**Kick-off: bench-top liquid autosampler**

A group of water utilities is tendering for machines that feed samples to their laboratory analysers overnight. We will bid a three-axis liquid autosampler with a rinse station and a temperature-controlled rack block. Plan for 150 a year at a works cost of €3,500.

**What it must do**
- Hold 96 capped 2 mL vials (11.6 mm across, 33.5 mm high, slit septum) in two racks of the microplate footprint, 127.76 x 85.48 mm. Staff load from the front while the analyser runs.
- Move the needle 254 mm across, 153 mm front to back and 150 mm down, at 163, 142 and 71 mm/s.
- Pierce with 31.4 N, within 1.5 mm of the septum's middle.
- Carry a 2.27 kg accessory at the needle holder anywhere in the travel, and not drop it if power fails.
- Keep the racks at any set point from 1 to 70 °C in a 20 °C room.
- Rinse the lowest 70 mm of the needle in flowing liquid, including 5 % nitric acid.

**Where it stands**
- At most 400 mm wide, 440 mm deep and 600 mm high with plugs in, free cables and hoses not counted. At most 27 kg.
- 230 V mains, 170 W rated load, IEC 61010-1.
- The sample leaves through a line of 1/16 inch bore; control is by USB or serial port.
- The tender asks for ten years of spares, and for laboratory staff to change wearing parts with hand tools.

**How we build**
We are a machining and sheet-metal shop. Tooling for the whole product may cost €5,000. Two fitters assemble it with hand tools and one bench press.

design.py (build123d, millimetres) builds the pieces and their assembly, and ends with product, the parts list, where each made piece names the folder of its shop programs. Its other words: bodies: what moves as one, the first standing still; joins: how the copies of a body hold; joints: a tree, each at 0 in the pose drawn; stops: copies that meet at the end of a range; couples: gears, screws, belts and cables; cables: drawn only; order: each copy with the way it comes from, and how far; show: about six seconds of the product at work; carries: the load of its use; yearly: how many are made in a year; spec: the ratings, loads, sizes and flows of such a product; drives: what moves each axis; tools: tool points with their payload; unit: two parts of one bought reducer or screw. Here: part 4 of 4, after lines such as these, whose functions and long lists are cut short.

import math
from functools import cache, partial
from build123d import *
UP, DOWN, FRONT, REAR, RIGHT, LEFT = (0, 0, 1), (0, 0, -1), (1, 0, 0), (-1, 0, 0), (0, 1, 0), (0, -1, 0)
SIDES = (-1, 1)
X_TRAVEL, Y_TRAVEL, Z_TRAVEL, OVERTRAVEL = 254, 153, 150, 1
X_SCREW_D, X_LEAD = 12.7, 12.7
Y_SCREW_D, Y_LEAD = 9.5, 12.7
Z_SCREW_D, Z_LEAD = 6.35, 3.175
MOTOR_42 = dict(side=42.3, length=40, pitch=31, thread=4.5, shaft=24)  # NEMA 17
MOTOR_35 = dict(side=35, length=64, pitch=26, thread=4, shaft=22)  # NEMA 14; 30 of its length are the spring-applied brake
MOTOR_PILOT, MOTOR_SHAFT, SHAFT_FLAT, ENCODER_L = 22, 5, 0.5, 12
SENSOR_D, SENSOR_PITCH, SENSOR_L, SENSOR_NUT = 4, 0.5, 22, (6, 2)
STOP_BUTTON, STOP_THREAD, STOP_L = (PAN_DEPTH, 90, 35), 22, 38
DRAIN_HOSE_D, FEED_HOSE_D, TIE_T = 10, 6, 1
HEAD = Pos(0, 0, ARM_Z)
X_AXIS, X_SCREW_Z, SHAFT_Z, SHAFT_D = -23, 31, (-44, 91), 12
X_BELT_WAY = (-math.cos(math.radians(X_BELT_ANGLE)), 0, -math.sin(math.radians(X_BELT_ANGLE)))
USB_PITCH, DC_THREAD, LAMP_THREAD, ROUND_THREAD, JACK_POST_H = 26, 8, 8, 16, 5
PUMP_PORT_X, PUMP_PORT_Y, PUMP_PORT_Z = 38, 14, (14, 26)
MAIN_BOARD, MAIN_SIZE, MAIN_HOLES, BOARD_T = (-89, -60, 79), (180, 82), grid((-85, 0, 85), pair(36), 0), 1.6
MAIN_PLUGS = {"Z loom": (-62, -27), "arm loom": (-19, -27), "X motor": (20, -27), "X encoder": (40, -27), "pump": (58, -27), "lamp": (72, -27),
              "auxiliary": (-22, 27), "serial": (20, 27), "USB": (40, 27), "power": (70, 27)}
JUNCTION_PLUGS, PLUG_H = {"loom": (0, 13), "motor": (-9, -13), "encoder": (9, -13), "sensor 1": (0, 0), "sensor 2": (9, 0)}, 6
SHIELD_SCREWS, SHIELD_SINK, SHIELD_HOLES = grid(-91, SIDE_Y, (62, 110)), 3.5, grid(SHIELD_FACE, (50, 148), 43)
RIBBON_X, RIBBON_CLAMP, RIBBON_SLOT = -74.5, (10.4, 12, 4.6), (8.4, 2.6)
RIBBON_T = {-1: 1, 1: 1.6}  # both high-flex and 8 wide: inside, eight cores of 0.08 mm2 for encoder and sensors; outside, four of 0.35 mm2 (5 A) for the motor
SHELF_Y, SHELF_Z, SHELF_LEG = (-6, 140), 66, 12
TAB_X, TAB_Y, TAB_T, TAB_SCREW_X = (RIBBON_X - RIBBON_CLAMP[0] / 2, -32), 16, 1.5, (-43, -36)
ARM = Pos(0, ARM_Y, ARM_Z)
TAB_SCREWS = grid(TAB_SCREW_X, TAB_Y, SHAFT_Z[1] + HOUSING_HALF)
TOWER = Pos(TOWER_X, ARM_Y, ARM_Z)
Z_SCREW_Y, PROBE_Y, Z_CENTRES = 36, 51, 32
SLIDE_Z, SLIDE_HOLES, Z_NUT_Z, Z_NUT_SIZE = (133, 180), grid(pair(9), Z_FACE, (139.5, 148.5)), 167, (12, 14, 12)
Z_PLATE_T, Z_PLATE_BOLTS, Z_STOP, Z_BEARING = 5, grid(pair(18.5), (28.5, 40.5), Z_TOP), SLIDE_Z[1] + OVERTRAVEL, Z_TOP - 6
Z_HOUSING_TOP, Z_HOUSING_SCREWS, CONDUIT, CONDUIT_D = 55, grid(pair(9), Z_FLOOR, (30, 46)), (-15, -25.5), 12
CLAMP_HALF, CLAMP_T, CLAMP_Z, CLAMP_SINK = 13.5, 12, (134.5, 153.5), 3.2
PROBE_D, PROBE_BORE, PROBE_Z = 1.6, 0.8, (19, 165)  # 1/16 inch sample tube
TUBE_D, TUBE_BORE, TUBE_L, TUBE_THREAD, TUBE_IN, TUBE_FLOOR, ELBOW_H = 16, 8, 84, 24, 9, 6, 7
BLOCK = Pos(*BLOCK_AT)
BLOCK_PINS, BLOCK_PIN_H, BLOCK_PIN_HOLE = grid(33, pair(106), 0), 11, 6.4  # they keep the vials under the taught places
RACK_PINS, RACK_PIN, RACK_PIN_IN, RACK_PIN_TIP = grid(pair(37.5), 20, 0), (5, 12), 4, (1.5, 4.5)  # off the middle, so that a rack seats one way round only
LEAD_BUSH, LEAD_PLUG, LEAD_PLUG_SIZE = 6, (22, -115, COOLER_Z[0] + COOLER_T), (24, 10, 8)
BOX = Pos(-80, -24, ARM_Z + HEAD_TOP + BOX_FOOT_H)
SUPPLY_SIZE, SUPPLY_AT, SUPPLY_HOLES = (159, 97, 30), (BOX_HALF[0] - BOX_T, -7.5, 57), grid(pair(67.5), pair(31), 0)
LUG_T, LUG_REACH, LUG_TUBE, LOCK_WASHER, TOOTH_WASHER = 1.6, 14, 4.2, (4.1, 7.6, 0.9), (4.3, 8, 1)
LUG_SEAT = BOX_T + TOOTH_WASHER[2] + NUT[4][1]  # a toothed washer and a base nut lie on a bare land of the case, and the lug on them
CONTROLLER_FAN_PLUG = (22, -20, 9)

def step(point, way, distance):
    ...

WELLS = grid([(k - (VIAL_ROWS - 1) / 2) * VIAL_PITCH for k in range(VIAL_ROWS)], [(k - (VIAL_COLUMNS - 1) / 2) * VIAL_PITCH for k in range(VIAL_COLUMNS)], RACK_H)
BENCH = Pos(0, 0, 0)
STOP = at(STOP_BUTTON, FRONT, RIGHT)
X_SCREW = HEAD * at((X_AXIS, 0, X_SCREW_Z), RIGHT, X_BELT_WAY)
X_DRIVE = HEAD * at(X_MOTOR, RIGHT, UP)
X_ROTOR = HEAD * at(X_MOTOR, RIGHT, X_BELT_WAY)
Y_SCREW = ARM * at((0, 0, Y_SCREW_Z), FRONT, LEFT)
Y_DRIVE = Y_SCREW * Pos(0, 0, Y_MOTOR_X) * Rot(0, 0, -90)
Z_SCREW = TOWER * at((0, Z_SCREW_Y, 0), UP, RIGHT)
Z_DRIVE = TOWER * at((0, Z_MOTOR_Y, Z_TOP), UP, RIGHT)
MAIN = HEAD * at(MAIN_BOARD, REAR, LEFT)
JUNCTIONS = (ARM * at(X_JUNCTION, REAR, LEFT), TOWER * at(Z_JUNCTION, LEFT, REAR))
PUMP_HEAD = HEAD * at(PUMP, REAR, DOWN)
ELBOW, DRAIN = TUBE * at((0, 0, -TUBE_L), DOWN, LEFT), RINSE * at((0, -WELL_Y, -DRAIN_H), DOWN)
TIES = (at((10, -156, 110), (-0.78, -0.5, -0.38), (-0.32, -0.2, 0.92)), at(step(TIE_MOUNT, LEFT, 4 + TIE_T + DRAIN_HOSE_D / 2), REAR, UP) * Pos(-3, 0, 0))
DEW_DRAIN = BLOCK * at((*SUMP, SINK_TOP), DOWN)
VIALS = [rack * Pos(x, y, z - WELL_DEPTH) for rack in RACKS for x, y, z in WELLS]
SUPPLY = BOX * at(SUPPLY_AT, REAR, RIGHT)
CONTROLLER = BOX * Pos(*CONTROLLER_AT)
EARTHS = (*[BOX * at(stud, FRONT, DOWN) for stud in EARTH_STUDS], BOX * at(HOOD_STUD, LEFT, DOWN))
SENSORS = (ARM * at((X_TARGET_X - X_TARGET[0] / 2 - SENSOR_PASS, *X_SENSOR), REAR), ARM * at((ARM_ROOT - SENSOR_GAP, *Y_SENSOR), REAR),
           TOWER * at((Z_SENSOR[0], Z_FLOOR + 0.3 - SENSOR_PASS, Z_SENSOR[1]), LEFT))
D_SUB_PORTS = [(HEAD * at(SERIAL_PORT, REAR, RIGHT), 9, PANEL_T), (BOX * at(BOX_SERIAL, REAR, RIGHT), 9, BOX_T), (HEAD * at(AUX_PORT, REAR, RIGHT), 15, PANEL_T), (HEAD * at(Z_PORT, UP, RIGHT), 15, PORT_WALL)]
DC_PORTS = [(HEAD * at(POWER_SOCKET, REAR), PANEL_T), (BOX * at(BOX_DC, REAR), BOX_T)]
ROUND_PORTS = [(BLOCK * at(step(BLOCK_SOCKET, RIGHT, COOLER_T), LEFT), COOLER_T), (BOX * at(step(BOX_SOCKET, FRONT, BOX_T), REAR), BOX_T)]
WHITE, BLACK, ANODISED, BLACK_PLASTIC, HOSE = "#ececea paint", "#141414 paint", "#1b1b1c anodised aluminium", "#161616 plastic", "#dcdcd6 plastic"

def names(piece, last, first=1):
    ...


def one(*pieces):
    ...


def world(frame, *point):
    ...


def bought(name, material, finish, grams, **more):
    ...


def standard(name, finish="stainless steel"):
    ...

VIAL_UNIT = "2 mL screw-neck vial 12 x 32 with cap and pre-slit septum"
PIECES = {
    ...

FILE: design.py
    "Vial cap": bought(VIAL_UNIT, "PP", BLACK_PLASTIC, 0.3, prop=True),

    **{name: standard("CLINCH M3", "zinc steel") for name in ("Panel nut", "Shield nut", "Rinse nut", "Box nut")},
    "Rail stud": standard("STUD M5x16", BLACK),
    "Earth stud": standard("STUD M4x12", "zinc steel"),
    "Board standoff": standard("STANDOFF M3x8", "zinc steel"),
    "Slider insert": standard("INSERT M4x8", "brass"),
    "Controller standoff": standard("STANDOFF M3x8", "zinc steel"),
    "Side dowel": standard("ISO2338 4x16", "ground steel"),
    "Z dowel": standard("ISO2338 3x10", "ground steel"),
    **{name: standard(size) for name, size in {
        "Rail nut": "ISO4032 M5", "Gib nut": "ISO4035 M6", "Earth nut": "ISO4032 M4", "Earth base nut": "ISO4032 M4", "Block fan nut": "ISO4032 M4", "Box fan nut": "ISO4032 M3",
        "Post screw": "ISO4762 M6x20", "Floor screw": "ISO4762 M5x16", "Side plate screw": "ISO4762 M5x16", "Shaft screw": "ISO7380 M5x12",
        "Bracket screw": "ISO4762 M4x10", "Motor plate screw": "ISO4762 M4x10", "Arm root screw": "ISO4762 M4x20", "Slider screw": "ISO4762 M4x16",
        "Base foot screw": "ISO7380 M4x12", "Cold plate screw": "ISO4762 M3x20", "Bush screw": "ISO4026 M4x6",
        "Deck pin screw": "ISO4762 M3x5", "X motor screw": "ISO4762 M3x6", "Z motor screw": "ISO4762 M3x8", "End cap screw": "ISO4762 M3x10", "Junction screw": "ISO4762 M3x10",
        "X nut screw": "ISO4762 M3x12", "Probe clamp screw": "ISO4762 M3x16", "Tray screw": "ISO4762 M3x10", "Cable box screw": "ISO4762 M3x20", "Rinse screw": "ISO4762 M3x18", "Rinse lock": "ISO4026 M4x8",
        "Shield screw": "ISO7380 M3x5", "Board screw": "ISO7380 M3x6", "USB screw": "ISO7380 M3x6", "Controller screw": "ISO7380 M3x6", "Box foot screw": "ISO7380 M3x6",
        "Cover screw": "ISO7380 M3x6", "Tab screw": "ISO7380 M3x6", "Panel screw": "ISO7380 M3x8", "Pump screw": "ISO7380 M3x8", "Inlet screw": "ISO7380 M3x8", "Block foot screw": "ISO7380 M3x10",
        "Y motor screw": "ISO10642 M3x8", "Bearing cap screw": "ISO10642 M3x8", "Z housing screw": "ISO10642 M3x10", "Pulley screw": "ISO4026 M3x4", "Probe screw": "ISO4026 M3x4", "Bearing stop": "ISO4026 M3x5",
        "Shield end screw": "ISO4762 M3x10", "End cap lock": "ISO4026 M4x5", "Z plate screw": "ISO4762 M2.5x10", "Z foot screw": "ISO7380 M2.5x10", "Z cap screw": "ISO7380 M2.5x6"}.items()},
    **{name: standard(size, "blackened steel") for name, size in {
        "Side bar screw": "ISO4762 M2.5x6", "End block screw": "ISO4762 M2.5x14", "Z channel screw": "ISO4762 M3x25", "Carriage plug": "ISO4026 M4x6",
        "Z cover screw": "ISO7380 M3x6", "Hood screw": "ISO7380 M3x6", "Supply screw": "ISO7380 M3x4", "Box fan screw": "ISO7380 M3x16", "Block fan screw": "ISO7380 M4x20",
        "X sensor target": "ISO4026 M5x16", "Sensor target": "ISO4026 M3x6"}.items()},
}

BODIES = {
    "frame": ["Base pan-1"],
    "x screw": [*one("X screw", "X screw pulley", "X lock nut"), "Pulley screw-2", *names("626 inner ring", 2)],
    "x rotor": one("42 mm motor rotor", "X motor pulley", "Pulley screw"),
    "arm": [*one("X carriage", "X nut", "Y motor plate", "Arm channel", "Arm end block", "684 outer ring", "Y wave washer", "Junction board", "Cable tab"), "Ribbon clamp-2", "626 outer ring-3", "42 mm motor-2", "42 mm motor encoder-2",
            *names("Ball bush", 4), *names("Bush screw", 4), *names("X nut screw", 4), *names("Home sensor", 2), *names("Sensor nut", 2), *names("Tab screw", 2), *names("Y motor screw", 4), *names("Motor plate screw", 4), *names("Arm root screw", 4),
            *names("Arm side bar", 2), *names("Side bar screw", 10), *names("End block screw", 2), *names("Board spacer", 2), *names("Junction screw", 2)],
    "y screw": [*one("Y screw", "Coupling", "Coupling sleeve", "684 inner ring"), "626 inner ring-3", "42 mm motor rotor-2"],
    "tower": [*one("Y slider", "Y nut", "Sensor target", "Y carriage", "Carriage plug", "Z channel", "Z foot", "Probe guide", "Z top plate", "35 mm motor", "35 mm motor encoder", "Z belt", "685 outer ring", "Bearing stop",
                   "Z foot housing", "Conduit tie", "Z cover post", "Z cover", "Z cover screw", "Z cap"), "684 outer ring-2", "Home sensor-3", "Sensor nut-3", "Junction board-2", *names("Board spacer", 4, 3), *names("Junction screw", 4, 3),
              *names("Slider screw", 2), *names("Slider insert", 2), *names("Gib screw", 4), *names("Gib nut", 4), *names("Z dowel", 2), *names("Z channel screw", 4), *names("Z foot screw", 2), *names("Z plate screw", 4), *names("Z motor screw", 4), *names("Z housing screw", 5), *names("Z cap screw", 2)],
    "z screw": [*one("Z screw", "685 inner ring"), "684 inner ring-2", "Z pulley-2", "Pulley screw-4"],
    "z rotor": [*one("35 mm motor rotor", "Z pulley"), "Pulley screw-3"],
    "slide": [*one("Z slide", "Z nut", "Probe clamp", "Probe", "Probe hub", "Probe screw"), "Sensor target-2", *names("Probe clamp screw", 4)],
    "pump rotor": ["Pump rotor-1"],
}

JOINS = [
    *[[copy, host, "press"] for copies, host in (
        (names("Rail stud", 4), "Base pan-1"), (["Earth stud-3", *names("Box nut", 12, 11)], "Box hood-1"), (names("Shield nut", 6) + names("Board standoff", 6), "Splash shield-1"), (names("Panel nut", 8), "Rear panel-1"),
        (names("Rinse nut", 2), "Cover-1"), (names("Slider insert", 2), "Y slider-1"), (names("Rack pin", 4), "Cold plate-1"),
        (names("Box nut", 10) + names("Controller standoff", 4) + names("Earth stud", 2), "Box tray-1"),
        (["626 inner ring-1"], "X screw-1"), (["626 inner ring-3", "684 inner ring-1"], "Y screw-1"), (["685 inner ring-1", "684 inner ring-2"], "Z screw-1"),
        (names("Side dowel", 2), "Post-1"), (names("Side dowel", 4, 3), "Post-2"), (names("Z dowel", 2), "Y carriage-1"),
        (["Bumper-1", "Bumper-3"], "Guide shaft-1"), (["Bumper-2", "Bumper-4"], "Guide shaft-2")) for copy in copies],
    *[[f"DC plug-{k}", f"DC socket-{k}", "press"] for k in (1, 2)],  # they are held by the sockets' contact springs
    ["Probe hub-1", "Probe-1", "solder"], ["Grommet-1", "Rear panel-1", "snap"], *[[copy, "Splash shield-1", "snap"] for copy in names("Shield grommet", 2)],
    ["Probe guide-1", "Z foot-1", "glue"], ["Lead socket-1", "Block housing-1", "glue"],
    *[[f"Hot mark-{k}", f"Rack-{k}", "glue"] for k in (1, 2)],
    ["Lead bush-1", "Heat sink-1", "glue"],  # potted with the leads in silicone
    ["Ribbon clamp-1", "Cable shelf-1", "glue"], ["Ribbon clamp-2", "Cable tab-1", "glue"],
    ["Coupling-1", "Y screw-1", "clamp"], ["Coupling-1", "42 mm motor rotor-2", "clamp"],
    ["Power switch-1", "Rear panel-1", "snap"], ["Tie mount-1", "Post-1", "glue"],
    *[[foot, "Base pan-1", "rests"] for foot in names("Block foot", 4)],
    *[[foot, "Cover-1", "rests"] for foot in names("Box foot", 4)],
    *[[copy, "Cold plate-1", "rests"] for copy in names("Rack", 2)],
    *[[copy, f"Rack-{k // len(WELLS) + 1}", "rests"] for k, copy in enumerate(names("Vial", len(VIALS)))],
]


def put(copies, way=UP, travel=30):
    return {"put": [copies] if isinstance(copies, str) else list(copies), "from": list(way), "travel": travel}


def first(*copies):
    return {"put": list(copies)}


def group(name, *steps):
    return {"group": name, "steps": list(steps)}


def left_right(piece, count, travel=30):
    """The first half of the copies goes in from the left, the second from the right."""
    return [put(names(piece, count // 2), LEFT, travel), put(names(piece, count, count // 2 + 1), RIGHT, travel)]


def rings(size, k=1):
    return [f"{size} inner ring-{k}", f"{size} outer ring-{k}"]


def motor(name, k):
    return [f"{name}-{k}", f"{name} rotor-{k}", f"{name} encoder-{k}"]


X_SET_SCREW_WAY = (X_BELT_WAY[2], 0, -X_BELT_WAY[0])
EARTH_STACK = ("tooth washer", "base nut", "terminal", "washer", "nut")
# Set screws, and screws in the metal of moving links, motors and fans, go in with medium thread lock; the modules lie in thermal paste.
# Each endless belt is laid round its two loose pulleys, and the three are pushed on together with the motor slid in.
# Both bearings are pressed onto the Y screw on the bench, by their inner rings, with the screw's other end on the anvil.
# A dab of grease keeps the Y wave washer in its end block. The supply's leads are screwed on before it goes in.
# The rear panel, the cold stack and the box's hood are plugged in while they stand off on their service loops.
ORDER = [
    first("Base pan-1"), put(names("Rail stud", 4)), put(names("Deck pin", 2) + names("Block pin", 2)), put(names("Deck pin screw", 4), DOWN, 60),
    put("Stop button-1", FRONT, 45), put("Stop button nut-1", REAR, 50),
    put(names("Base rail", 2), DOWN, 60), put(names("Rail nut", 4), DOWN, 50), put(names("Base foot", 4), DOWN), put(names("Base foot screw", 4), DOWN),

    group("y slider", first("Y slider-1"), put(names("Slider insert", 2)), put("Sensor target-1", REAR)),
    group("y screw", first(*one("Y screw", "Y nut")), put(rings("626", 3), REAR), put(rings("684"), FRONT), put("@y slider")),
    group("y motor", first(*motor("42 mm motor", 2)), put("Y motor plate-1", FRONT), put(names("Y motor screw", 4), FRONT)),
    group("x carriage", first("X carriage-1"), *left_right("Ball bush", 4, 40), put(names("Bush screw", 4), FRONT),
          put("Home sensor-1", REAR), put("Sensor nut-1", REAR), put("Home sensor-2", FRONT), put("Sensor nut-2", REAR, 40),
          put("@y screw", FRONT, 40),
          put("Arm channel-1", FRONT, 230), put(names("Arm root screw", 4), REAR, 60), put("Coupling sleeve-1", REAR, 40), put("Coupling-1", REAR, 40),
          put("@y motor", REAR, 40), put(names("Motor plate screw", 4), REAR, 70),
          put(names("Board spacer", 2), REAR), put("Junction board-1", REAR), put(names("Junction screw", 2), REAR), put("Cable tab-1"), put(names("Tab screw", 2)), put("Ribbon clamp-2"),
          put(one("X screw", "X nut"), RIGHT, 80), put(names("X nut screw", 4), RIGHT, 40), put(rings("626", 1), LEFT)),
    group("shafts", first(*names("Guide shaft", 2)), put(names("Bumper", 2), LEFT)),
    group("x motor", first(*motor("42 mm motor", 1)), put("X motor bracket-1", RIGHT, 40), put(names("X motor screw", 4), RIGHT)),
    group("x belt", first(*one("X motor pulley", "X screw pulley")), {"put": ["X belt-1"], "in_place": "wound"}),
    group("rinse tube", first("Rinse tube-1"), put("Rinse collar-1", UP, 45), put("Feed elbow-1", DOWN)),
    group("rinse station", first("Rinse body-1"), put("Drain barb-1", DOWN), put("Rinse seal-1", DOWN), put("@rinse tube", DOWN)),
    group("cover", first("Cover-1"), put(names("Rinse nut", 2), REAR, 130), put(names("Rinse pin", 2), FRONT), put(names("Rinse screw", 2), FRONT), put("Blue lamp-1", FRONT), put("Lamp nut-1", REAR, 130)),
    group("left cap", first("Left end cap-1"), put(names("End cap pin", 3), RIGHT), put(names("End cap screw", 3), RIGHT)),
    group("right cap", first("Right end cap-1"), put(names("End cap pin", 6, 4), LEFT), put(names("End cap screw", 6, 4), LEFT)),
    group("cable box", first("Cable box-1"), {"put": ["15-way socket-2"], "path": [[0, 0, -8], [30, 0, 0]]}, put(names("Jack post", 8, 7))),
    group("shield", first("Splash shield-1"), put(names("Shield nut", 2), REAR), put(names("Shield nut", 4, 3), RIGHT), put(names("Shield nut", 6, 5), LEFT), put(names("Board standoff", 6) + names("Shield grommet", 2), FRONT),
          put("Cable shelf-1", FRONT), put(names("Shield screw", 2), FRONT), put("Ribbon clamp-1", UP, 60), put("Main board-1", REAR), put(names("Board screw", 6), REAR)),
    group("rear panel", first("Rear panel-1"), put("Grommet-1", REAR), put(names("Panel nut", 8), FRONT),
          put(one("Serial socket", "15-way socket", "USB socket"), FRONT), put(names("Jack post", 2) + names("Jack post", 6, 5) + names("USB screw", 2), REAR),
          put(one("Power switch", "DC socket"), REAR), put("DC socket nut-1", FRONT),
          put(one("Pump", "Pump rotor"), REAR, 60), put(names("Pump screw", 4), REAR, 50), put("@cable box", REAR), put(names("Cable box screw", 4), REAR)),
    group("head", first("Floor plate-1"), *left_right("Post", 2), *left_right("Side dowel", 4), *left_right("Floor screw", 4),
          put("Left side plate-1", LEFT), put(names("Side plate screw", 4) + ["X sensor target-1"], LEFT), put("@shafts", RIGHT), put(names("Shaft screw", 2), LEFT),
          put("@x carriage", RIGHT, 350), put(names("Bumper", 4, 3), RIGHT), put("@x motor", REAR, 60), put(names("Bracket screw", 2), DOWN),
          put("@x belt", RIGHT, 40), put(names("Pulley screw", 2), X_SET_SCREW_WAY), put("Right side plate-1", RIGHT), put(names("Side plate screw", 8, 5) + ["Shaft screw-3"], RIGHT),
          put(rings("626", 2), RIGHT), put("X lock nut-1", RIGHT), put("X bearing cap-1", RIGHT), put(names("Bearing cap screw", 2), RIGHT),
          put("@shield", REAR, 70), *left_right("Shield end screw", 4), put("@left cap", LEFT), put("@right cap", RIGHT), put(names("End cap lock", 4), REAR), put(names("End cap lock", 6, 5), DOWN),
          put("@cover", FRONT, 340), put(names("Cover screw", 4), FRONT), put(names("Cover screw", 6, 5), DOWN), put("@rear panel", REAR, 70), put(names("Panel screw", 4), REAR)),
    put("@head", UP, 60), *left_right("Post screw", 4), put("@rinse station", FRONT), put("Rinse lock-1", DOWN), put("Tie mount-1", LEFT), {"put": names("Hose tie", 2), "in_place": "tied"},

    *left_right("Arm side bar", 2), *left_right("Side bar screw", 10), group("y carriage", first("Y carriage-1"), put(names("Z dowel", 2), RIGHT)), put("@y carriage", FRONT, 220), put(names("Slider screw", 2)), put(names("Gib screw", 4), DOWN, 12), put(names("Gib nut", 4), DOWN, 12), put("Carriage plug-1", LEFT),
    group("end block", first("Arm end block-1"), put("Y wave washer-1", REAR)), put("@end block", FRONT), *left_right("End block screw", 2),

    group("z screw", first(*one("Z screw", "Z nut")), put("Z slide-1", RIGHT), put("Sensor target-2", LEFT), put(rings("685"), UP, 40), put(rings("684", 2), DOWN)),
    group("z motor", first(*motor("35 mm motor", 1)), put("Z top plate-1"), put(names("Z motor screw", 4))),
    group("z belt", first(*names("Z pulley", 2)), {"put": ["Z belt-1"], "in_place": "wound"}),
    group("z foot", first("Z foot-1"), put("Probe guide-1")),
    group("probe", first("Probe-1"), put("Probe hub-1", UP, 40)),
    group("z housing", first("Z foot housing-1"), {"put": ["Conduit tie-1"], "in_place": "tied"}),
    group("tower", first("Z channel-1"), put("@z housing", LEFT), put("Z cover post-1", LEFT), put(names("Z housing screw", 5), RIGHT, 40), put("Home sensor-3", LEFT), put("Sensor nut-3", LEFT),
          put(names("Board spacer", 4, 3), LEFT), put("Junction board-2", LEFT, 60), put(names("Junction screw", 4, 3), LEFT, 60),
          put("@z foot", RIGHT), put(names("Z foot screw", 2), LEFT), put("@z screw", UP, 250), put("@z motor", UP, 60), put(names("Z plate screw", 4)), put("Bearing stop-1", RIGHT),
          put("@z belt"), put(names("Pulley screw", 4, 3), REAR),
          put("Z cover-1", LEFT, 60), put("Z cover screw-1", LEFT), put("Z cap-1"), put(names("Z cap screw", 2), REAR),
          put("Probe clamp-1", RIGHT), put(names("Probe clamp screw", 4), RIGHT), {"put": ["@probe"], "path": [[0, 0, -36], [0, 30, 0]]}, put("Probe screw-1", RIGHT)),
    put("@tower", RIGHT, 70), put(names("Z channel screw", 4), RIGHT, 40),

    group("cold plate", first("Cold plate-1"), put(names("Rack pin", 4)), put(one("Thermistor", "Thermal cut-out"), DOWN)),
    group("cold stack", first("Heat sink-1"), put(["Thermistor-2", "Thermal cut-out-2"], LEFT), put("Lead bush-1"), put("Block tray-1"), put(names("Tray screw", 4)),
          put(names("Thermoelectric module", 2)), put(names("Block foam", 2) + ["Block seal-1"]), put("@cold plate"), put(names("Cold plate washer", 4), DOWN, 45), put(names("Cold plate screw", 4), DOWN, 65)),
    group("block", first("Block housing-1"), put("Block fan-1", UP, 60), put(names("Block fan screw", 4), RIGHT), put(names("Block fan nut", 4), LEFT, 15),
          put("Round socket-1", RIGHT), put("Round socket nut-1", LEFT), put(one("Lead socket", "Lead plug"), UP, 60), put("@cold stack", UP, 70), put("Drain barb-2", DOWN), put(names("Block foot", 4), DOWN), put(names("Block foot screw", 4), DOWN)),
    {"put": ["@block"], "path": [[0, 0, BLOCK_PIN_H + 3], [200, 0, 0]]},
    group("racks", first(*names("Rack", 2)), put(names("Hot mark", 2), FRONT), put(names("Vial", len(VIALS)) + names("Septum", len(VIALS)) + names("Vial cap", len(VIALS)))),
    {"put": ["@racks"], "path": [[0, 0, RACK_PIN[1] - RACK_PIN_IN + 1], [200, 0, 0]]},

    group("hood", first("Box hood-1"), put(names("Box nut", 12, 11), FRONT, 15), put("Earth stud-3", RIGHT), *[put(f"Earth {piece}-3", LEFT) for piece in EARTH_STACK],
          put("Box fan-1", DOWN, 110), put(names("Box fan screw", 4), LEFT), put(names("Box fan nut", 4), RIGHT, 15)),
    group("box", first("Box tray-1"), put(names("Box nut", 4)), put(names("Box nut", 6, 5), RIGHT, 15), put(names("Box nut", 8, 7), LEFT, 15), put(names("Box nut", 10, 9), FRONT),
          put(names("Controller standoff", 4), DOWN), put(names("Earth stud", 2), REAR), put(names("Box foot", 4), DOWN), put(names("Box foot screw", 4), DOWN),
          put(["Serial socket-2", "Round socket-2"], FRONT), put(names("Jack post", 4, 3) + ["Round socket nut-2", "DC socket-2", "Mains inlet-1"], REAR), put("DC socket nut-2", FRONT), put(names("Inlet screw", 2), REAR),
          *[put(names(f"Earth {piece}", 2), FRONT) for piece in EARTH_STACK], {"put": ["Temperature controller-1"], "path": [[0, 0, 10], [0, 110, 0]]}, put(names("Controller screw", 4), UP, 110),
          put("Green lamp-1", FRONT), put("Lamp nut-2", REAR, 20), put("Power supply-1", UP, 110), put(names("Supply screw", 4), FRONT), put("@hood", UP, 120), *left_right("Hood screw", 4), put(names("Hood screw", 6, 5), REAR)),
    put("@box", UP, 30),
    put(names("Serial plug", 2) + names("DC plug", 2), REAR), put(["Round plug-2", "Round plug ring-2"], REAR), put(one("Round plug", "Round plug ring"), LEFT), put("Z loom plug-1", UP, 15),
]


def cable(d, finish, *points):
    """A cable through (body, point) pairs; at each point it heads from the one before to the one after."""
    spots = [Vector(p) for _, p in points]
    ways = [(b - a).normalized() for a, b in zip([spots[0], *spots], [*spots[1:], spots[-1]])]
    return {"d": d, "finish": finish, "through": [[body, [round(v, 2) for v in spot], [round(v, 3) for v in way]] for (body, _), spot, way in zip(points, spots, ways)]}


def twin(apart, *points):
    """A red and a black lead side by side."""
    return [cable(1.4, finish, *[(body, step(p, apart, side / 2)) for body, p in points]) for side, finish in zip(SIDES, (RED, SHEATH))]


def along(body, frame, *points):
    return [(body, world(frame, *p)) for p in points]


def fixed(*points):
    return along("frame", BENCH, *points)


def plug(body, board, spots, name):
    return along(body, board, (*spots[name], BOARD_T + PLUG_H))


def to_main(name, *points, aside=0):
    """The last part of a lead in the head: through the points, across the main board and in to its plug."""
    x, y = MAIN_PLUGS[name]
    return [*along("frame", HEAD, *points), *along("frame", MAIN, (x - 12, y + aside, 19)), *plug("frame", MAIN, MAIN_PLUGS, name)]


def to_junction(k, name, *points):
    body, frame = (("arm", ARM), ("tower", TOWER))[k]
    return [*along(body, frame, *points), *along(body, JUNCTIONS[k], (*JUNCTION_PLUGS[name], 15.5)), *plug(body, JUNCTIONS[k], JUNCTION_PLUGS, name)]


def motor_plug(body, drive, side, length, **_):
    return along(body, drive, (0, -side / 2 - 3, 4 - length))


def encoder_plug(body, drive, side, length, **_):
    return along(body, drive, (0, -side / 2, -length - ENCODER_L / 2))


def sensor_tail(body, k):
    return along(body, SENSORS[k], (0, 0, SENSOR_L))


def lug(k):
    return along("frame", EARTHS[k], (LUG_REACH, 0, LUG_SEAT + LUG_TUBE / 2), (LUG_REACH + 8, 0, LUG_SEAT + LUG_TUBE))


def ribbon(side):
    """The inner or outer flat cable, from the main board to the X carriage's junction board. At the far end its loop has rolled half the travel."""
    lift, half = (RIBBON_CLAMP[2] + side * RIBBON_T[-side]) / 2, RIBBON_CLAMP[1] / 2
    low, high = SHELF_Z + RIBBON_CLAMP[2] - lift, TAB_SCREWS[0][2] + TAB_T + lift
    r, start = (high - low) / 2, SHELF_Y[0] + RIBBON_CLAMP[1] + 2
    loop = [(RIBBON_X, start + r * math.sin(a), low + r - r * math.cos(a)) for a in [k * math.pi / 4 for k in range(5)]]
    hole_y, hole_z = SHIELD_HOLES[0][1], SHIELD_HOLES[0][2] - 0.8 * side
    behind = to_main("arm loom", (RIBBON_X, -15 - side, 59), (RIBBON_X, -6, 50 - side), (-73, 30, hole_z + 2), (-73, 43, hole_z), (-78, hole_y, hole_z), (-86, hole_y, hole_z), (-99, 45, 49 - side), (-107, 28, 61 - side), (-108, -12, 62 - side), aside=5 - side)
    return cable(RIBBON_T[side], GREY, *behind[::-1], *in_head((RIBBON_X, SHELF_Y[0] - 2, low), (RIBBON_X, SHELF_Y[0] + 2, low), *loop, (RIBBON_X, start - 10, high)),
                 *to_junction(0, "loom", (RIBBON_X, TAB_Y + half + 10, high), (RIBBON_X, TAB_Y + half, high), (RIBBON_X, TAB_Y - half, high), (RIBBON_X, 4, high), (RIBBON_X, -2 - side, 103), (-73, 5, 97 - side)))


def through_ties(aside):
    return [point for tie in TIES for point in along("frame", tie, (aside, 0, -4), (aside, 0, 4))]


def from_block_socket(k):
    """Lead k from the block's socket to the plug pair on the housing's floor."""
    x, y, z = LEAD_PLUG
    return in_block((-8 + 2 * k, -112.5, 24 - k), (-5 + 1.5 * k, -106.5, 21 - k), (3, y + 4 - 1.2 * k, z + 7 - k), (x - LEAD_PLUG_SIZE[0] / 2, y + 3 - 2 * k, z + 4))


def block_loop(k):
    """Lead k on from the plug, round the service loop that lets the cold stack stand off."""
    x, y, z = LEAD_PLUG
    y += 3 - 2 * k
    return in_block((x + LEAD_PLUG_SIZE[0] / 2, y, z + 4), (39, y, 16), (39, y, 29), (30, y, 36), (0, y, 36), (-30, y, 36), (-38, y + 4, 27), (-31, y + 7, 17))


def terminal(k):
    """The supply's terminals from the top: live, neutral, earth, two of 0 V and two of 24 V."""
    return along("frame", SUPPLY, (SUPPLY_SIZE[0] / 2 - 5, 9.5 * (k - 3), 28), (SUPPLY_SIZE[0] / 2 - 5, 9.5 * (k - 3), 13))


in_head, in_box, in_block = (partial(along, "frame", frame) for frame in (HEAD, BOX, BLOCK))
SHEATH, GREY, RED, BROWN, BLUE, GREEN = "black rubber", "grey plastic", "#b3231c plastic", "#6b4226 plastic", "#2457b3 plastic", "#5a9e2f plastic"
ROUND_TAIL, D_SUB_TAIL, DC_TAIL = (0, 0, 46), (0, 0, JACK_POST_H + 34), (0, 0, 32)

# Rails
#   Mains, 100 to 240 V, 1.9 A: inlet, its fuse and two-pole switch, the supply. Earth goes to its own stud on the tray, and from a second one to the supply and the hood.
#   24 V, 8.5 A, from the supply, which limits its current: the temperature controller (3.8 A at most, with its own 5 A fuse), both fans and the green lamp (0.2 A), and by the DC cables and the stop button the head (3.2 A); 7.2 A in all.
#   The controller's limit is 2.7 A while the motors are on; the main board lifts it to 3.8 A only while they are off.
#   24 V in the head: DC socket, power switch, the main board's 4 A fuse. The stop button and the switch both cut all drives, and the Z brake closes.
#   5 V, 0.5 A, from the main board's converter: three encoders. 3.3 V, 0.15 A, from its regulator: controller, serial and USB ports.
# Loads
#   X motor, 1.7 A: driver U5 (2 A), its own lead; X encoder: timer 2, its own lead.
#   Y motor, 1.7 A: driver U6; Y encoder: timer 3; X and Y home sensors: two inputs. All by the arm's two flat cables and junction board; the motor has the thick cable and tracks 1.5 wide.
#   Z motor, 1.25 A, run at 0.8 A to spare the probe: driver U7; Z brake, 0.2 A: transistor Q2, by two more cores of the motor's lead; Z encoder: timer 4; Z home sensor: an input. All by the loom in the conduit and the tower's junction board.
#   Pump, 0.25 A: transistor Q1 with its diode. Blue lamp: 24 V. Auxiliary port: four inputs, and four outputs from U8.
#   Thermoelectric modules, in series with the cut-outs of sink and cold plate, 6.4 ohm: 3.8 A at a warm start and 3.1 A when cold, from the controller's bridge (5 A); both thermistors and the block fan: the controller. All by the block cable.
#   Box fan: its socket on the controller.
CABLES = [
    # Conduit with the Z loom; beside it the sample line, which is pushed over the probe and goes on to the analyser
    cable(CONDUIT_D, HOSE, *along("tower", TOWER, (*CONDUIT, 44), (*CONDUIT, 80)), *along("tower", BENCH, (19, -172, 397), (12, -176, 458), (4, -178, 514), (-14, -173, 586)),
          *fixed((-108, -79, 590), (-140, -25, 550), (-148, -2, 490), (-145, 0, 400), (-127, 0, 310)), *along("frame", D_SUB_PORTS[3][0], D_SUB_TAIL)),
    cable(2.4, HOSE, *along("slide", TOWER, (0, PROBE_Y, PROBE_Z[1]), (0, PROBE_Y, PROBE_Z[1] + 10)), *along("tower", BENCH, (36, -92, 522), (28, -126, 562), (5, -162, 592)),
          *fixed((-108, -70, 596), (-150, -16, 550), (-158, 4, 490), (-160, 10, 400), (-175, 30, 300))),
    # Between box, block and head
    cable(8, SHEATH, *along("frame", ROUND_PORTS[0][0], ROUND_TAIL), *fixed((88, -178, 88), (65, -200, 89), (20, -215, 95), (-34, -222, 120), (-100, -220, 163), (-165, -205, 206), (-191, -190, 265),
                                                                            (-193, -170, 329), (-192, -138, 387), (-190, -104, 421)), *along("frame", ROUND_PORTS[1][0], ROUND_TAIL)),
    cable(4.5, SHEATH, *along("frame", D_SUB_PORTS[1][0], D_SUB_TAIL), *fixed((-187, -128, 424), (-205, -135, 391), (-219, -140, 336), (-204, -140, 268), (-216, -135, 175), (-200, -115, 133),
                                                                              (-190, -40, 140), (-200, 70, 230), (-195, 105, 350)), *along("frame", D_SUB_PORTS[0][0], D_SUB_TAIL)),
    # The head's 24 V goes under the deck's rear edge to the stop button, and back the same way
    cable(6, SHEATH, *along("frame", DC_PORTS[1][0], DC_TAIL), *fixed((-186, -76, 413), (-225, -95, 367), (-258, -100, 310), (-254, -95, 200), (-240, -75, 110), (-210, -58, 45), (-160, -50, 12), (-100, -45, 6.5),
                                                                      (-50, -40, 6.5), (-10, -30, 6.5), (20, -10, 6.5), (50, 20, 9), (90, 60, 20), (130, 84, 34)), *along("frame", STOP, (-4.5, 0, -STOP_L))),
    cable(6, SHEATH, *along("frame", STOP, (4.5, 0, -STOP_L)), *fixed((130, 93, 34), (90, 78, 20), (50, 45, 9), (20, 20, 6.5), (-10, 8, 6.5), (-50, 5, 6.5), (-100, 8, 6.5), (-160, 15, 12),
                                                                      (-210, 30, 45), (-235, 60, 120), (-235, 95, 210), (-215, 125, 290), (-182, 143, 345)), *along("frame", DC_PORTS[0][0], DC_TAIL)),
    # Rinse hoses, from the barbs past the tie mount to the pump, which drains twice what it feeds. Both its channels draw on the right (the drain, and the user's hose from the bottle)
    # and deliver on the left (the feed, and the user's hose to waste)
    cable(DRAIN_HOSE_D, HOSE, *along("frame", DRAIN, (0, 0, 15)), *fixed((32, -127, 149), (24, -143, 122)), *through_ties(0), *fixed((-102, -172, 83), (-119, -150, 81), (-131, -114, 94), (-142, -94, 135)),
          *along("frame", PUMP_HEAD, (PUMP_PORT_X, -PUMP_PORT_Y, PUMP_PORT_Z[1]))),
    cable(FEED_HOSE_D, HOSE, *along("frame", ELBOW, (12, 0, ELBOW_H)), *fixed((30, -122, 122), (17, -143, 124)), *through_ties((DRAIN_HOSE_D + FEED_HOSE_D) / 2), *fixed((-100, -170, 92), (-116, -153, 95), (-127, -131, 113), (-131, -120, 142)),
          *along("frame", PUMP_HEAD, (PUMP_PORT_X, PUMP_PORT_Y, PUMP_PORT_Z[0]))),
    # Dew from the block's gutter falls through this hose, over the deck's rear edge and to waste
    cable(DRAIN_HOSE_D, HOSE, *along("frame", DEW_DRAIN, (0, 0, 15)), *fixed((38, 57, 77), (16, 57, 68), (-14, 57, 62), (-48, 57, 36), (-84, 57, 12), (-130, 57, 6))),

    # In the head; the leads from the rear panel hang in loops, so that it can stand 120 off
    cable(1.8, RED, *in_head((-104, 148, 84), (-94, 148, 88), (-92, 148, 102), (-100, 148, 108))),
    cable(1.8, RED, *to_main("power", (-100, 144, 108), (-90, 139, 104), (-88, 134, 70), (-88, 116, 40), (-88, 90, 62), (-94, 60, 108), (-107, 28, 118), (-109, -80, 119), aside=6)),
    cable(1.8, SHEATH, *to_main("power", (-104, 144, 84), (-94, 138, 80), (-91, 131, 62), (-91, 116, 42), (-91, 92, 62), (-96, 58, 106), (-109, 28, 116), (-111, -80, 117), aside=4)),
    cable(2.5, GREY, *to_main("serial", (-106, 108, 108), (-97, 102, 106), (-96, 92, 76), (-97, 80, 50), (-98, 64, 66), (-102, 42, 88), (-109, 14, 92), (-109, -44, 94), aside=-6)),
    cable(3.5, SHEATH, *to_main("USB", (-100, 100, 84), (-102, 90, 76), (-103, 84, 54), (-104, 72, 44), (-105, 58, 58), (-107, 38, 80), (-109, 0, 86), (-109, -64, 88), aside=-8)),
    cable(3.5, GREY, *to_main("auxiliary", (-106, 62, 108), (-93, 66, 104), (-88, 76, 80), (-88, 70, 60), (-90, 54, 66), (-99, 40, 92), (-108, 16, 99), aside=-4)),
    *twin((0, 0, 1.6), *to_main("lamp", (-14, 151, 64), (-24, 153, 64), (-38, 160, 64), (-60, 159, 55), (-72, 151, 45), step(SHIELD_HOLES[1], FRONT, 2), step(SHIELD_HOLES[1], REAR, 5), (-100, 140, 38), (-110, 100, 35), (-111, 46, 62), (-111, 10, 74), (-111, -96, 72), aside=8)),
    cable(2.5, GREY, *motor_plug("frame", X_DRIVE, **MOTOR_42), *to_main("X motor", (-110, 92, -40), (-110, 66, -10), (-109, 52, 26), (-109, 32, 41), (-109, -40, 42), aside=-6)),
    cable(2, SHEATH, *encoder_plug("frame", X_DRIVE, **MOTOR_42), *to_main("X encoder", (-108, 84, -44), (-110, 60, -14), (-107, 48, 26), (-108, 30, 38), (-109, -64, 39), aside=-7)),
    *twin((1.2, 1.2, 1.2), *in_head((-65, -105, -76)), *to_main("pump", (-58, -98, -80), (-66, -70, -86), (-102, -30, -86), (-108, 30, -70), (-110, 54, -30), (-110, 54, 22), (-111, 34, 35), (-111, -84, 35), aside=-8)),
    cable(4, GREY, *along("frame", D_SUB_PORTS[3][0], (0, 0, -10.5)), *to_main("Z loom", (-124, 0, -66), (-112, 2, -73), (-100, 24, -68), (-107, 60, -44), (-111, 74, -10), (-110, 63, 24), (-106, 36, 47))),
    *[ribbon(side) for side in SIDES],

    # On the X carriage
    cable(2.5, GREY, *motor_plug("arm", Y_DRIVE, **MOTOR_42), *to_junction(0, "motor", (-85, 33, 3), (-71, 36, 18), (-65, 32, 44), (-65.5, 29, 60))),
    cable(2, SHEATH, *encoder_plug("arm", Y_DRIVE, **MOTOR_42), *to_junction(0, "encoder", (-95, 32, 6), (-78, 30, 21), (-66, 18, 36), (-65, 9, 52), (-65.5, 7, 62))),
    cable(2.5, SHEATH, *sensor_tail("arm", 0), *to_junction(0, "sensor 2", (-64, -8, 55), (-66, 2, 66))),
    cable(2.5, SHEATH, *sensor_tail("arm", 1), *to_junction(0, "sensor 1", (-36, 8, 9), (-40, 17, 6), (-40, 25, 6), (-46, 33, 9), (-58, 38, 30), (-62, 22, 52), (-65.5, 16, 70))),

    # In the tower
    cable(4, GREY, *along("tower", TOWER, (*CONDUIT, 44)), *to_junction(1, "loom", (-11, -20, 31), (-2, -6, 31), (0, 0, 46), (0, -3, 64))),
    cable(2.5, GREY, *motor_plug("tower", Z_DRIVE, **MOTOR_35), *to_junction(1, "motor", (20.5, 4, 146), (19, 0, 130), (12, -6, 115))),
    cable(2, SHEATH, *encoder_plug("tower", Z_DRIVE, **MOTOR_35), *to_junction(1, "encoder", (20, -3, 140), (10, -10, 126), (-6, -8, 114))),
    cable(2.5, SHEATH, *sensor_tail("tower", 2), *to_junction(1, "sensor 1", (8, -3, 133), (4, -10, 118), (1, -8, 100))),

    # In the block
    *[cable(d, finish, *from_block_socket(k)) for k, (d, finish) in enumerate(((1.6, SHEATH), (1, BLUE), (1, BLUE), (1.6, RED)))],
    cable(1.6, RED, *block_loop(3), *in_block((-22, -112, 24), (-23, -114, 40), (-22, -109, 45))),
    cable(1.6, RED, *in_block((-18, -109, 48), (-8, -113, 44), (0, -104, 34), (0, -14, 32), (0, -1, 42), (0, -1, 52), (0, -2.5, 56), (0, -6.5, 58))),
    cable(1.6, RED, *in_block((0, -21.5, 56), (3, -30, 54.5), (3.6, -36, 54), (3.6, -44.25, 54))),
    cable(1.6, RED, *in_block((-3.6, -44.25, 54), (-3.6, -36, 54), (-8.4, -22, 54), (-8.4, -6, 54), (-5, 16, 54), (-3.6, 36, 54), (-3.6, 44.25, 54))),
    cable(1.6, SHEATH, *block_loop(0), *in_block((-14, -104, 25), (-3, -104, 27), (0, -98, 27), (0, -12, 27), (0, 1, 40), (0, 1, 52), (3.5, 7, 55), (4.5, 20, 54), (3.6, 36, 54), (3.6, 44.25, 54))),

    cable(1, BLUE, *block_loop(1), *in_block((-15, -105, 14), (-3, -103, 17), (0, -96, 23), (0, -10, 23), (-1.3, 0, 38), (-1.3, 0, 52), (-1, 6, 55), (0, 11, 53), (0, 16, 54))),
    cable(1, BLUE, *block_loop(2), *in_block((-18, -108, 28), (0, -108, 39), (15, -114, 43), (20, -114, 47), (20, -108, 48))),
    *twin((1.6, 0, 0), *in_block((-5, -112.5, 18), (-3, -104, 12), (0, -80, 10.5), (0, 90, 10.5), (0, 101, 10.5), (5, 104, 10.5), (12, 106.5, 11))),

    # In the box; only the fan's lead and an earth strap go to the hood, both long enough to lift it off
    cable(2.4, BROWN, *in_box((-23, -7, 65), (-8, 4, 73), (6, 44, 86)), *terminal(0)),
    cable(2.4, BLUE, *in_box((-23, 7, 65), (-10, 18, 68), (5, 50, 76)), *terminal(1)),
    cable(2.4, GREEN, *in_box((-23, 0, 43), (-14, -5, 44), (-16, -20, 43), (-30, -32, 43)), *lug(0)[::-1]),
    cable(2.4, GREEN, *lug(1), *in_box((-30, 44, 40), (-14, 50, 50), (0, 60, 64)), *terminal(2)),
    cable(2.4, GREEN, *lug(1), *in_box((-34, 50, 37), (-30, 60, 48), (-30, 63, 86), (-30, 76, 99), (-29, 89, 86), (-28, 92, 48), (-26, 102, 37)), *lug(2)[::-1]),
    cable(2.2, SHEATH, *in_box((-3, 29, 20), (-3, 30, 34), (4, 56, 54)), *terminal(3)),
    cable(2.2, RED, *in_box((-8, 29, 20), (-8, 32, 32), (4, 56, 38)), *terminal(5)),
    cable(1.8, SHEATH, *in_box((-34, -44, 18), (-20, -42, 21), (6, 0, 38), (10, 52, 47)), *terminal(4)),
    cable(1.8, RED, *in_box((-34, -40, 18), (-22, -37, 19), (8, 0, 30), (12, 52, 32)), *terminal(6)),
    cable(4.5, GREY, *in_box((-37, -68, 20), (-22, -62, 24), (-14, -20, 32), (-15, 16, 34), (-16, 29, 20))),
    cable(2.5, GREY, *in_box((-37, -102, 26), (-20, -94, 30), (-20, -50, 34), (-20, -10, 28), (-22, 19, 29), (-25, 29, 20))),
    *twin((1.6, 0, 0), *in_box((12, -111, 62), (4, -98, 50), (0, -82, 24), (0, -62, 12), (1, -44, 28), (1, -36, 70), (1, -20, 86), (1, -6, 66), (2, 10, 44), (7, 36, 32)), *along("frame", CONTROLLER, CONTROLLER_FAN_PLUG)),
    *[cable(1.4, finish, *in_box((33, 111 + y, 98), (22, 107 + y, 92), (14, 88 + y, 56 + 6 * y), (14, 76, 31 + 9 * y)), *terminal(k)) for finish, y, k in ((RED, 0, 6), (SHEATH, 2, 4))],
]

PROBE_HOME = world(TOWER, 0, PROBE_Y, PROBE_Z[0])


def over(k):
    """The X and Y that bring the probe over vial k."""
    x, y, _ = VIALS[k].position
    return {"X": round(y - PROBE_HOME[1], 2), "Y": round(x - PROBE_HOME[0], 2)}


DIP, RINSE_DIP = 82, 130
product = {
    "name": "XYZ liquid autosampler with rinse station and cooled rack block",
    "yearly": 150,
    "pieces": PIECES,
    "bodies": BODIES,
    "joins": JOINS,
    "joints": [
        {"name": "X", "type": "slide", "on": "frame", "moves": "arm", "at": world(ARM, X_AXIS, 0, X_SCREW_Z), "axis": RIGHT, "range": [-OVERTRAVEL, X_TRAVEL + OVERTRAVEL]},
        {"name": "Y", "type": "slide", "on": "arm", "moves": "tower", "at": world(TOWER, 0, 0, 0), "axis": FRONT, "range": [-OVERTRAVEL, Y_TRAVEL + OVERTRAVEL]},
        {"name": "Z", "type": "slide", "on": "tower", "moves": "slide", "at": world(Z_SCREW, 0, 0, Z_NUT_Z), "axis": DOWN, "range": [-OVERTRAVEL, Z_TRAVEL + OVERTRAVEL]},
        {"name": "x screw", "type": "hinge", "on": "frame", "moves": "x screw", "at": world(X_SCREW, 0, 0, 0), "axis": RIGHT},
        {"name": "x rotor", "type": "hinge", "on": "frame", "moves": "x rotor", "at": world(X_ROTOR, 0, 0, 0), "axis": RIGHT},
        {"name": "y screw", "type": "hinge", "on": "arm", "moves": "y screw", "at": world(Y_SCREW, 0, 0, 0), "axis": FRONT},
        {"name": "z screw", "type": "hinge", "on": "tower", "moves": "z screw", "at": world(Z_SCREW, 0, 0, Z_STOP), "axis": UP},
        {"name": "z rotor", "type": "hinge", "on": "tower", "moves": "z rotor", "at": world(Z_DRIVE, 0, 0, 0), "axis": UP},
        {"name": "pump", "type": "hinge", "on": "frame", "moves": "pump rotor", "at": world(PUMP_HEAD, 0, 0, 0), "axis": REAR},
    ],
    "stops": [
        {"joint": "X", "at": -OVERTRAVEL, "between": ["X carriage-1", "Bumper-1"]}, {"joint": "X", "at": X_TRAVEL + OVERTRAVEL, "between": ["X carriage-1", "Bumper-3"]},
        {"joint": "Y", "at": -OVERTRAVEL, "between": ["Y slider-1", "X carriage-1"]}, {"joint": "Y", "at": Y_TRAVEL + OVERTRAVEL, "between": ["Y slider-1", "Arm end block-1"]},
        {"joint": "Z", "at": -OVERTRAVEL, "between": ["Z slide-1", "Z top plate-1"]}, {"joint": "Z", "at": Z_TRAVEL + OVERTRAVEL, "between": ["Z slide-1", "Z foot-1"]},
    ],
    "couples": [
        {"follows": "x screw", "drive": "X", "ratio": -360 / X_LEAD, "between": ["X screw-1", "X nut-1"], "unit": True},
        {"follows": "x rotor", "drive": "x screw", "between": ["X motor pulley-1", "X screw pulley-1"], "belt": "X belt-1"},
        {"follows": "y screw", "drive": "Y", "ratio": -360 / Y_LEAD, "between": ["Y screw-1", "Y nut-1"], "unit": True},
        {"follows": "z screw", "drive": "Z", "ratio": 360 / Z_LEAD, "between": ["Z screw-1", "Z nut-1"], "unit": True},
        {"follows": "z rotor", "drive": "z screw", "between": ["Z pulley-1", "Z pulley-2"], "belt": "Z belt-1"},
    ],
    # Rated thrust is half the holding torque through screws of 60 % (X, Y) and 40 % (Z, at its lower current) efficiency; X is held to its belt's 0.17 N m. A following error stops a drive.
    "drives": [
        {"joint": "X", "by": ["42 mm motor-1", "42 mm motor rotor-1"], "rated": 50, "peak": 120, "speed": 163},
        {"joint": "Y", "by": ["42 mm motor-2", "42 mm motor rotor-2"], "rated": 60, "peak": 120, "speed": 142},
        {"joint": "Z", "by": ["35 mm motor-1", "35 mm motor rotor-1"], "rated": 44, "peak": 88, "speed": 71},
        {"joint": "pump", "by": ["Pump-1", "Pump rotor-1"], "rated": 0.15, "peak": 0.4, "speed": 600},
    ],
    "tools": [{"on": "Probe clamp-1", "at": world(TOWER, 0, PROBE_Y, CLAMP_Z[0]), "payload_kg": 2.27}],
    "carries": [{"on": ["Y carriage-1"], "newtons": 22.2}],
    "cables": CABLES,
    "order": ORDER,
    "show": [
        {"move": over(42), "seconds": 0.8}, {"move": {"Z": DIP}, "seconds": 1}, {"move": {"Z": 0}, "seconds": 1},
        {"move": over(63), "seconds": 1.2}, {"move": {"Z": DIP}, "seconds": 1}, {"move": {"Z": 0}, "seconds": 1},
        {"move": {"X": 0, "Y": 0}, "seconds": 1.4}, {"move": {"Z": RINSE_DIP, "pump": 720}, "seconds": 1.7}, {"move": {"Z": 0, "pump": 1440}, "seconds": 1.7},
    ],
    "spec": {
        "grams": 24300,
        "volts": 230, "watts": 170,
        "hot": dict.fromkeys(names("Thermoelectric module", 2), 75),
        "loads": [{"on": "Probe-1", "newtons": 31.4, "way": UP}],
        "flows": [{"of": "water", "bar": 0.2, "in": world(ELBOW, 10, 0, ELBOW_H), "out": world(DRAIN, 0, 0, 12), "bore": 2}],
    },
}
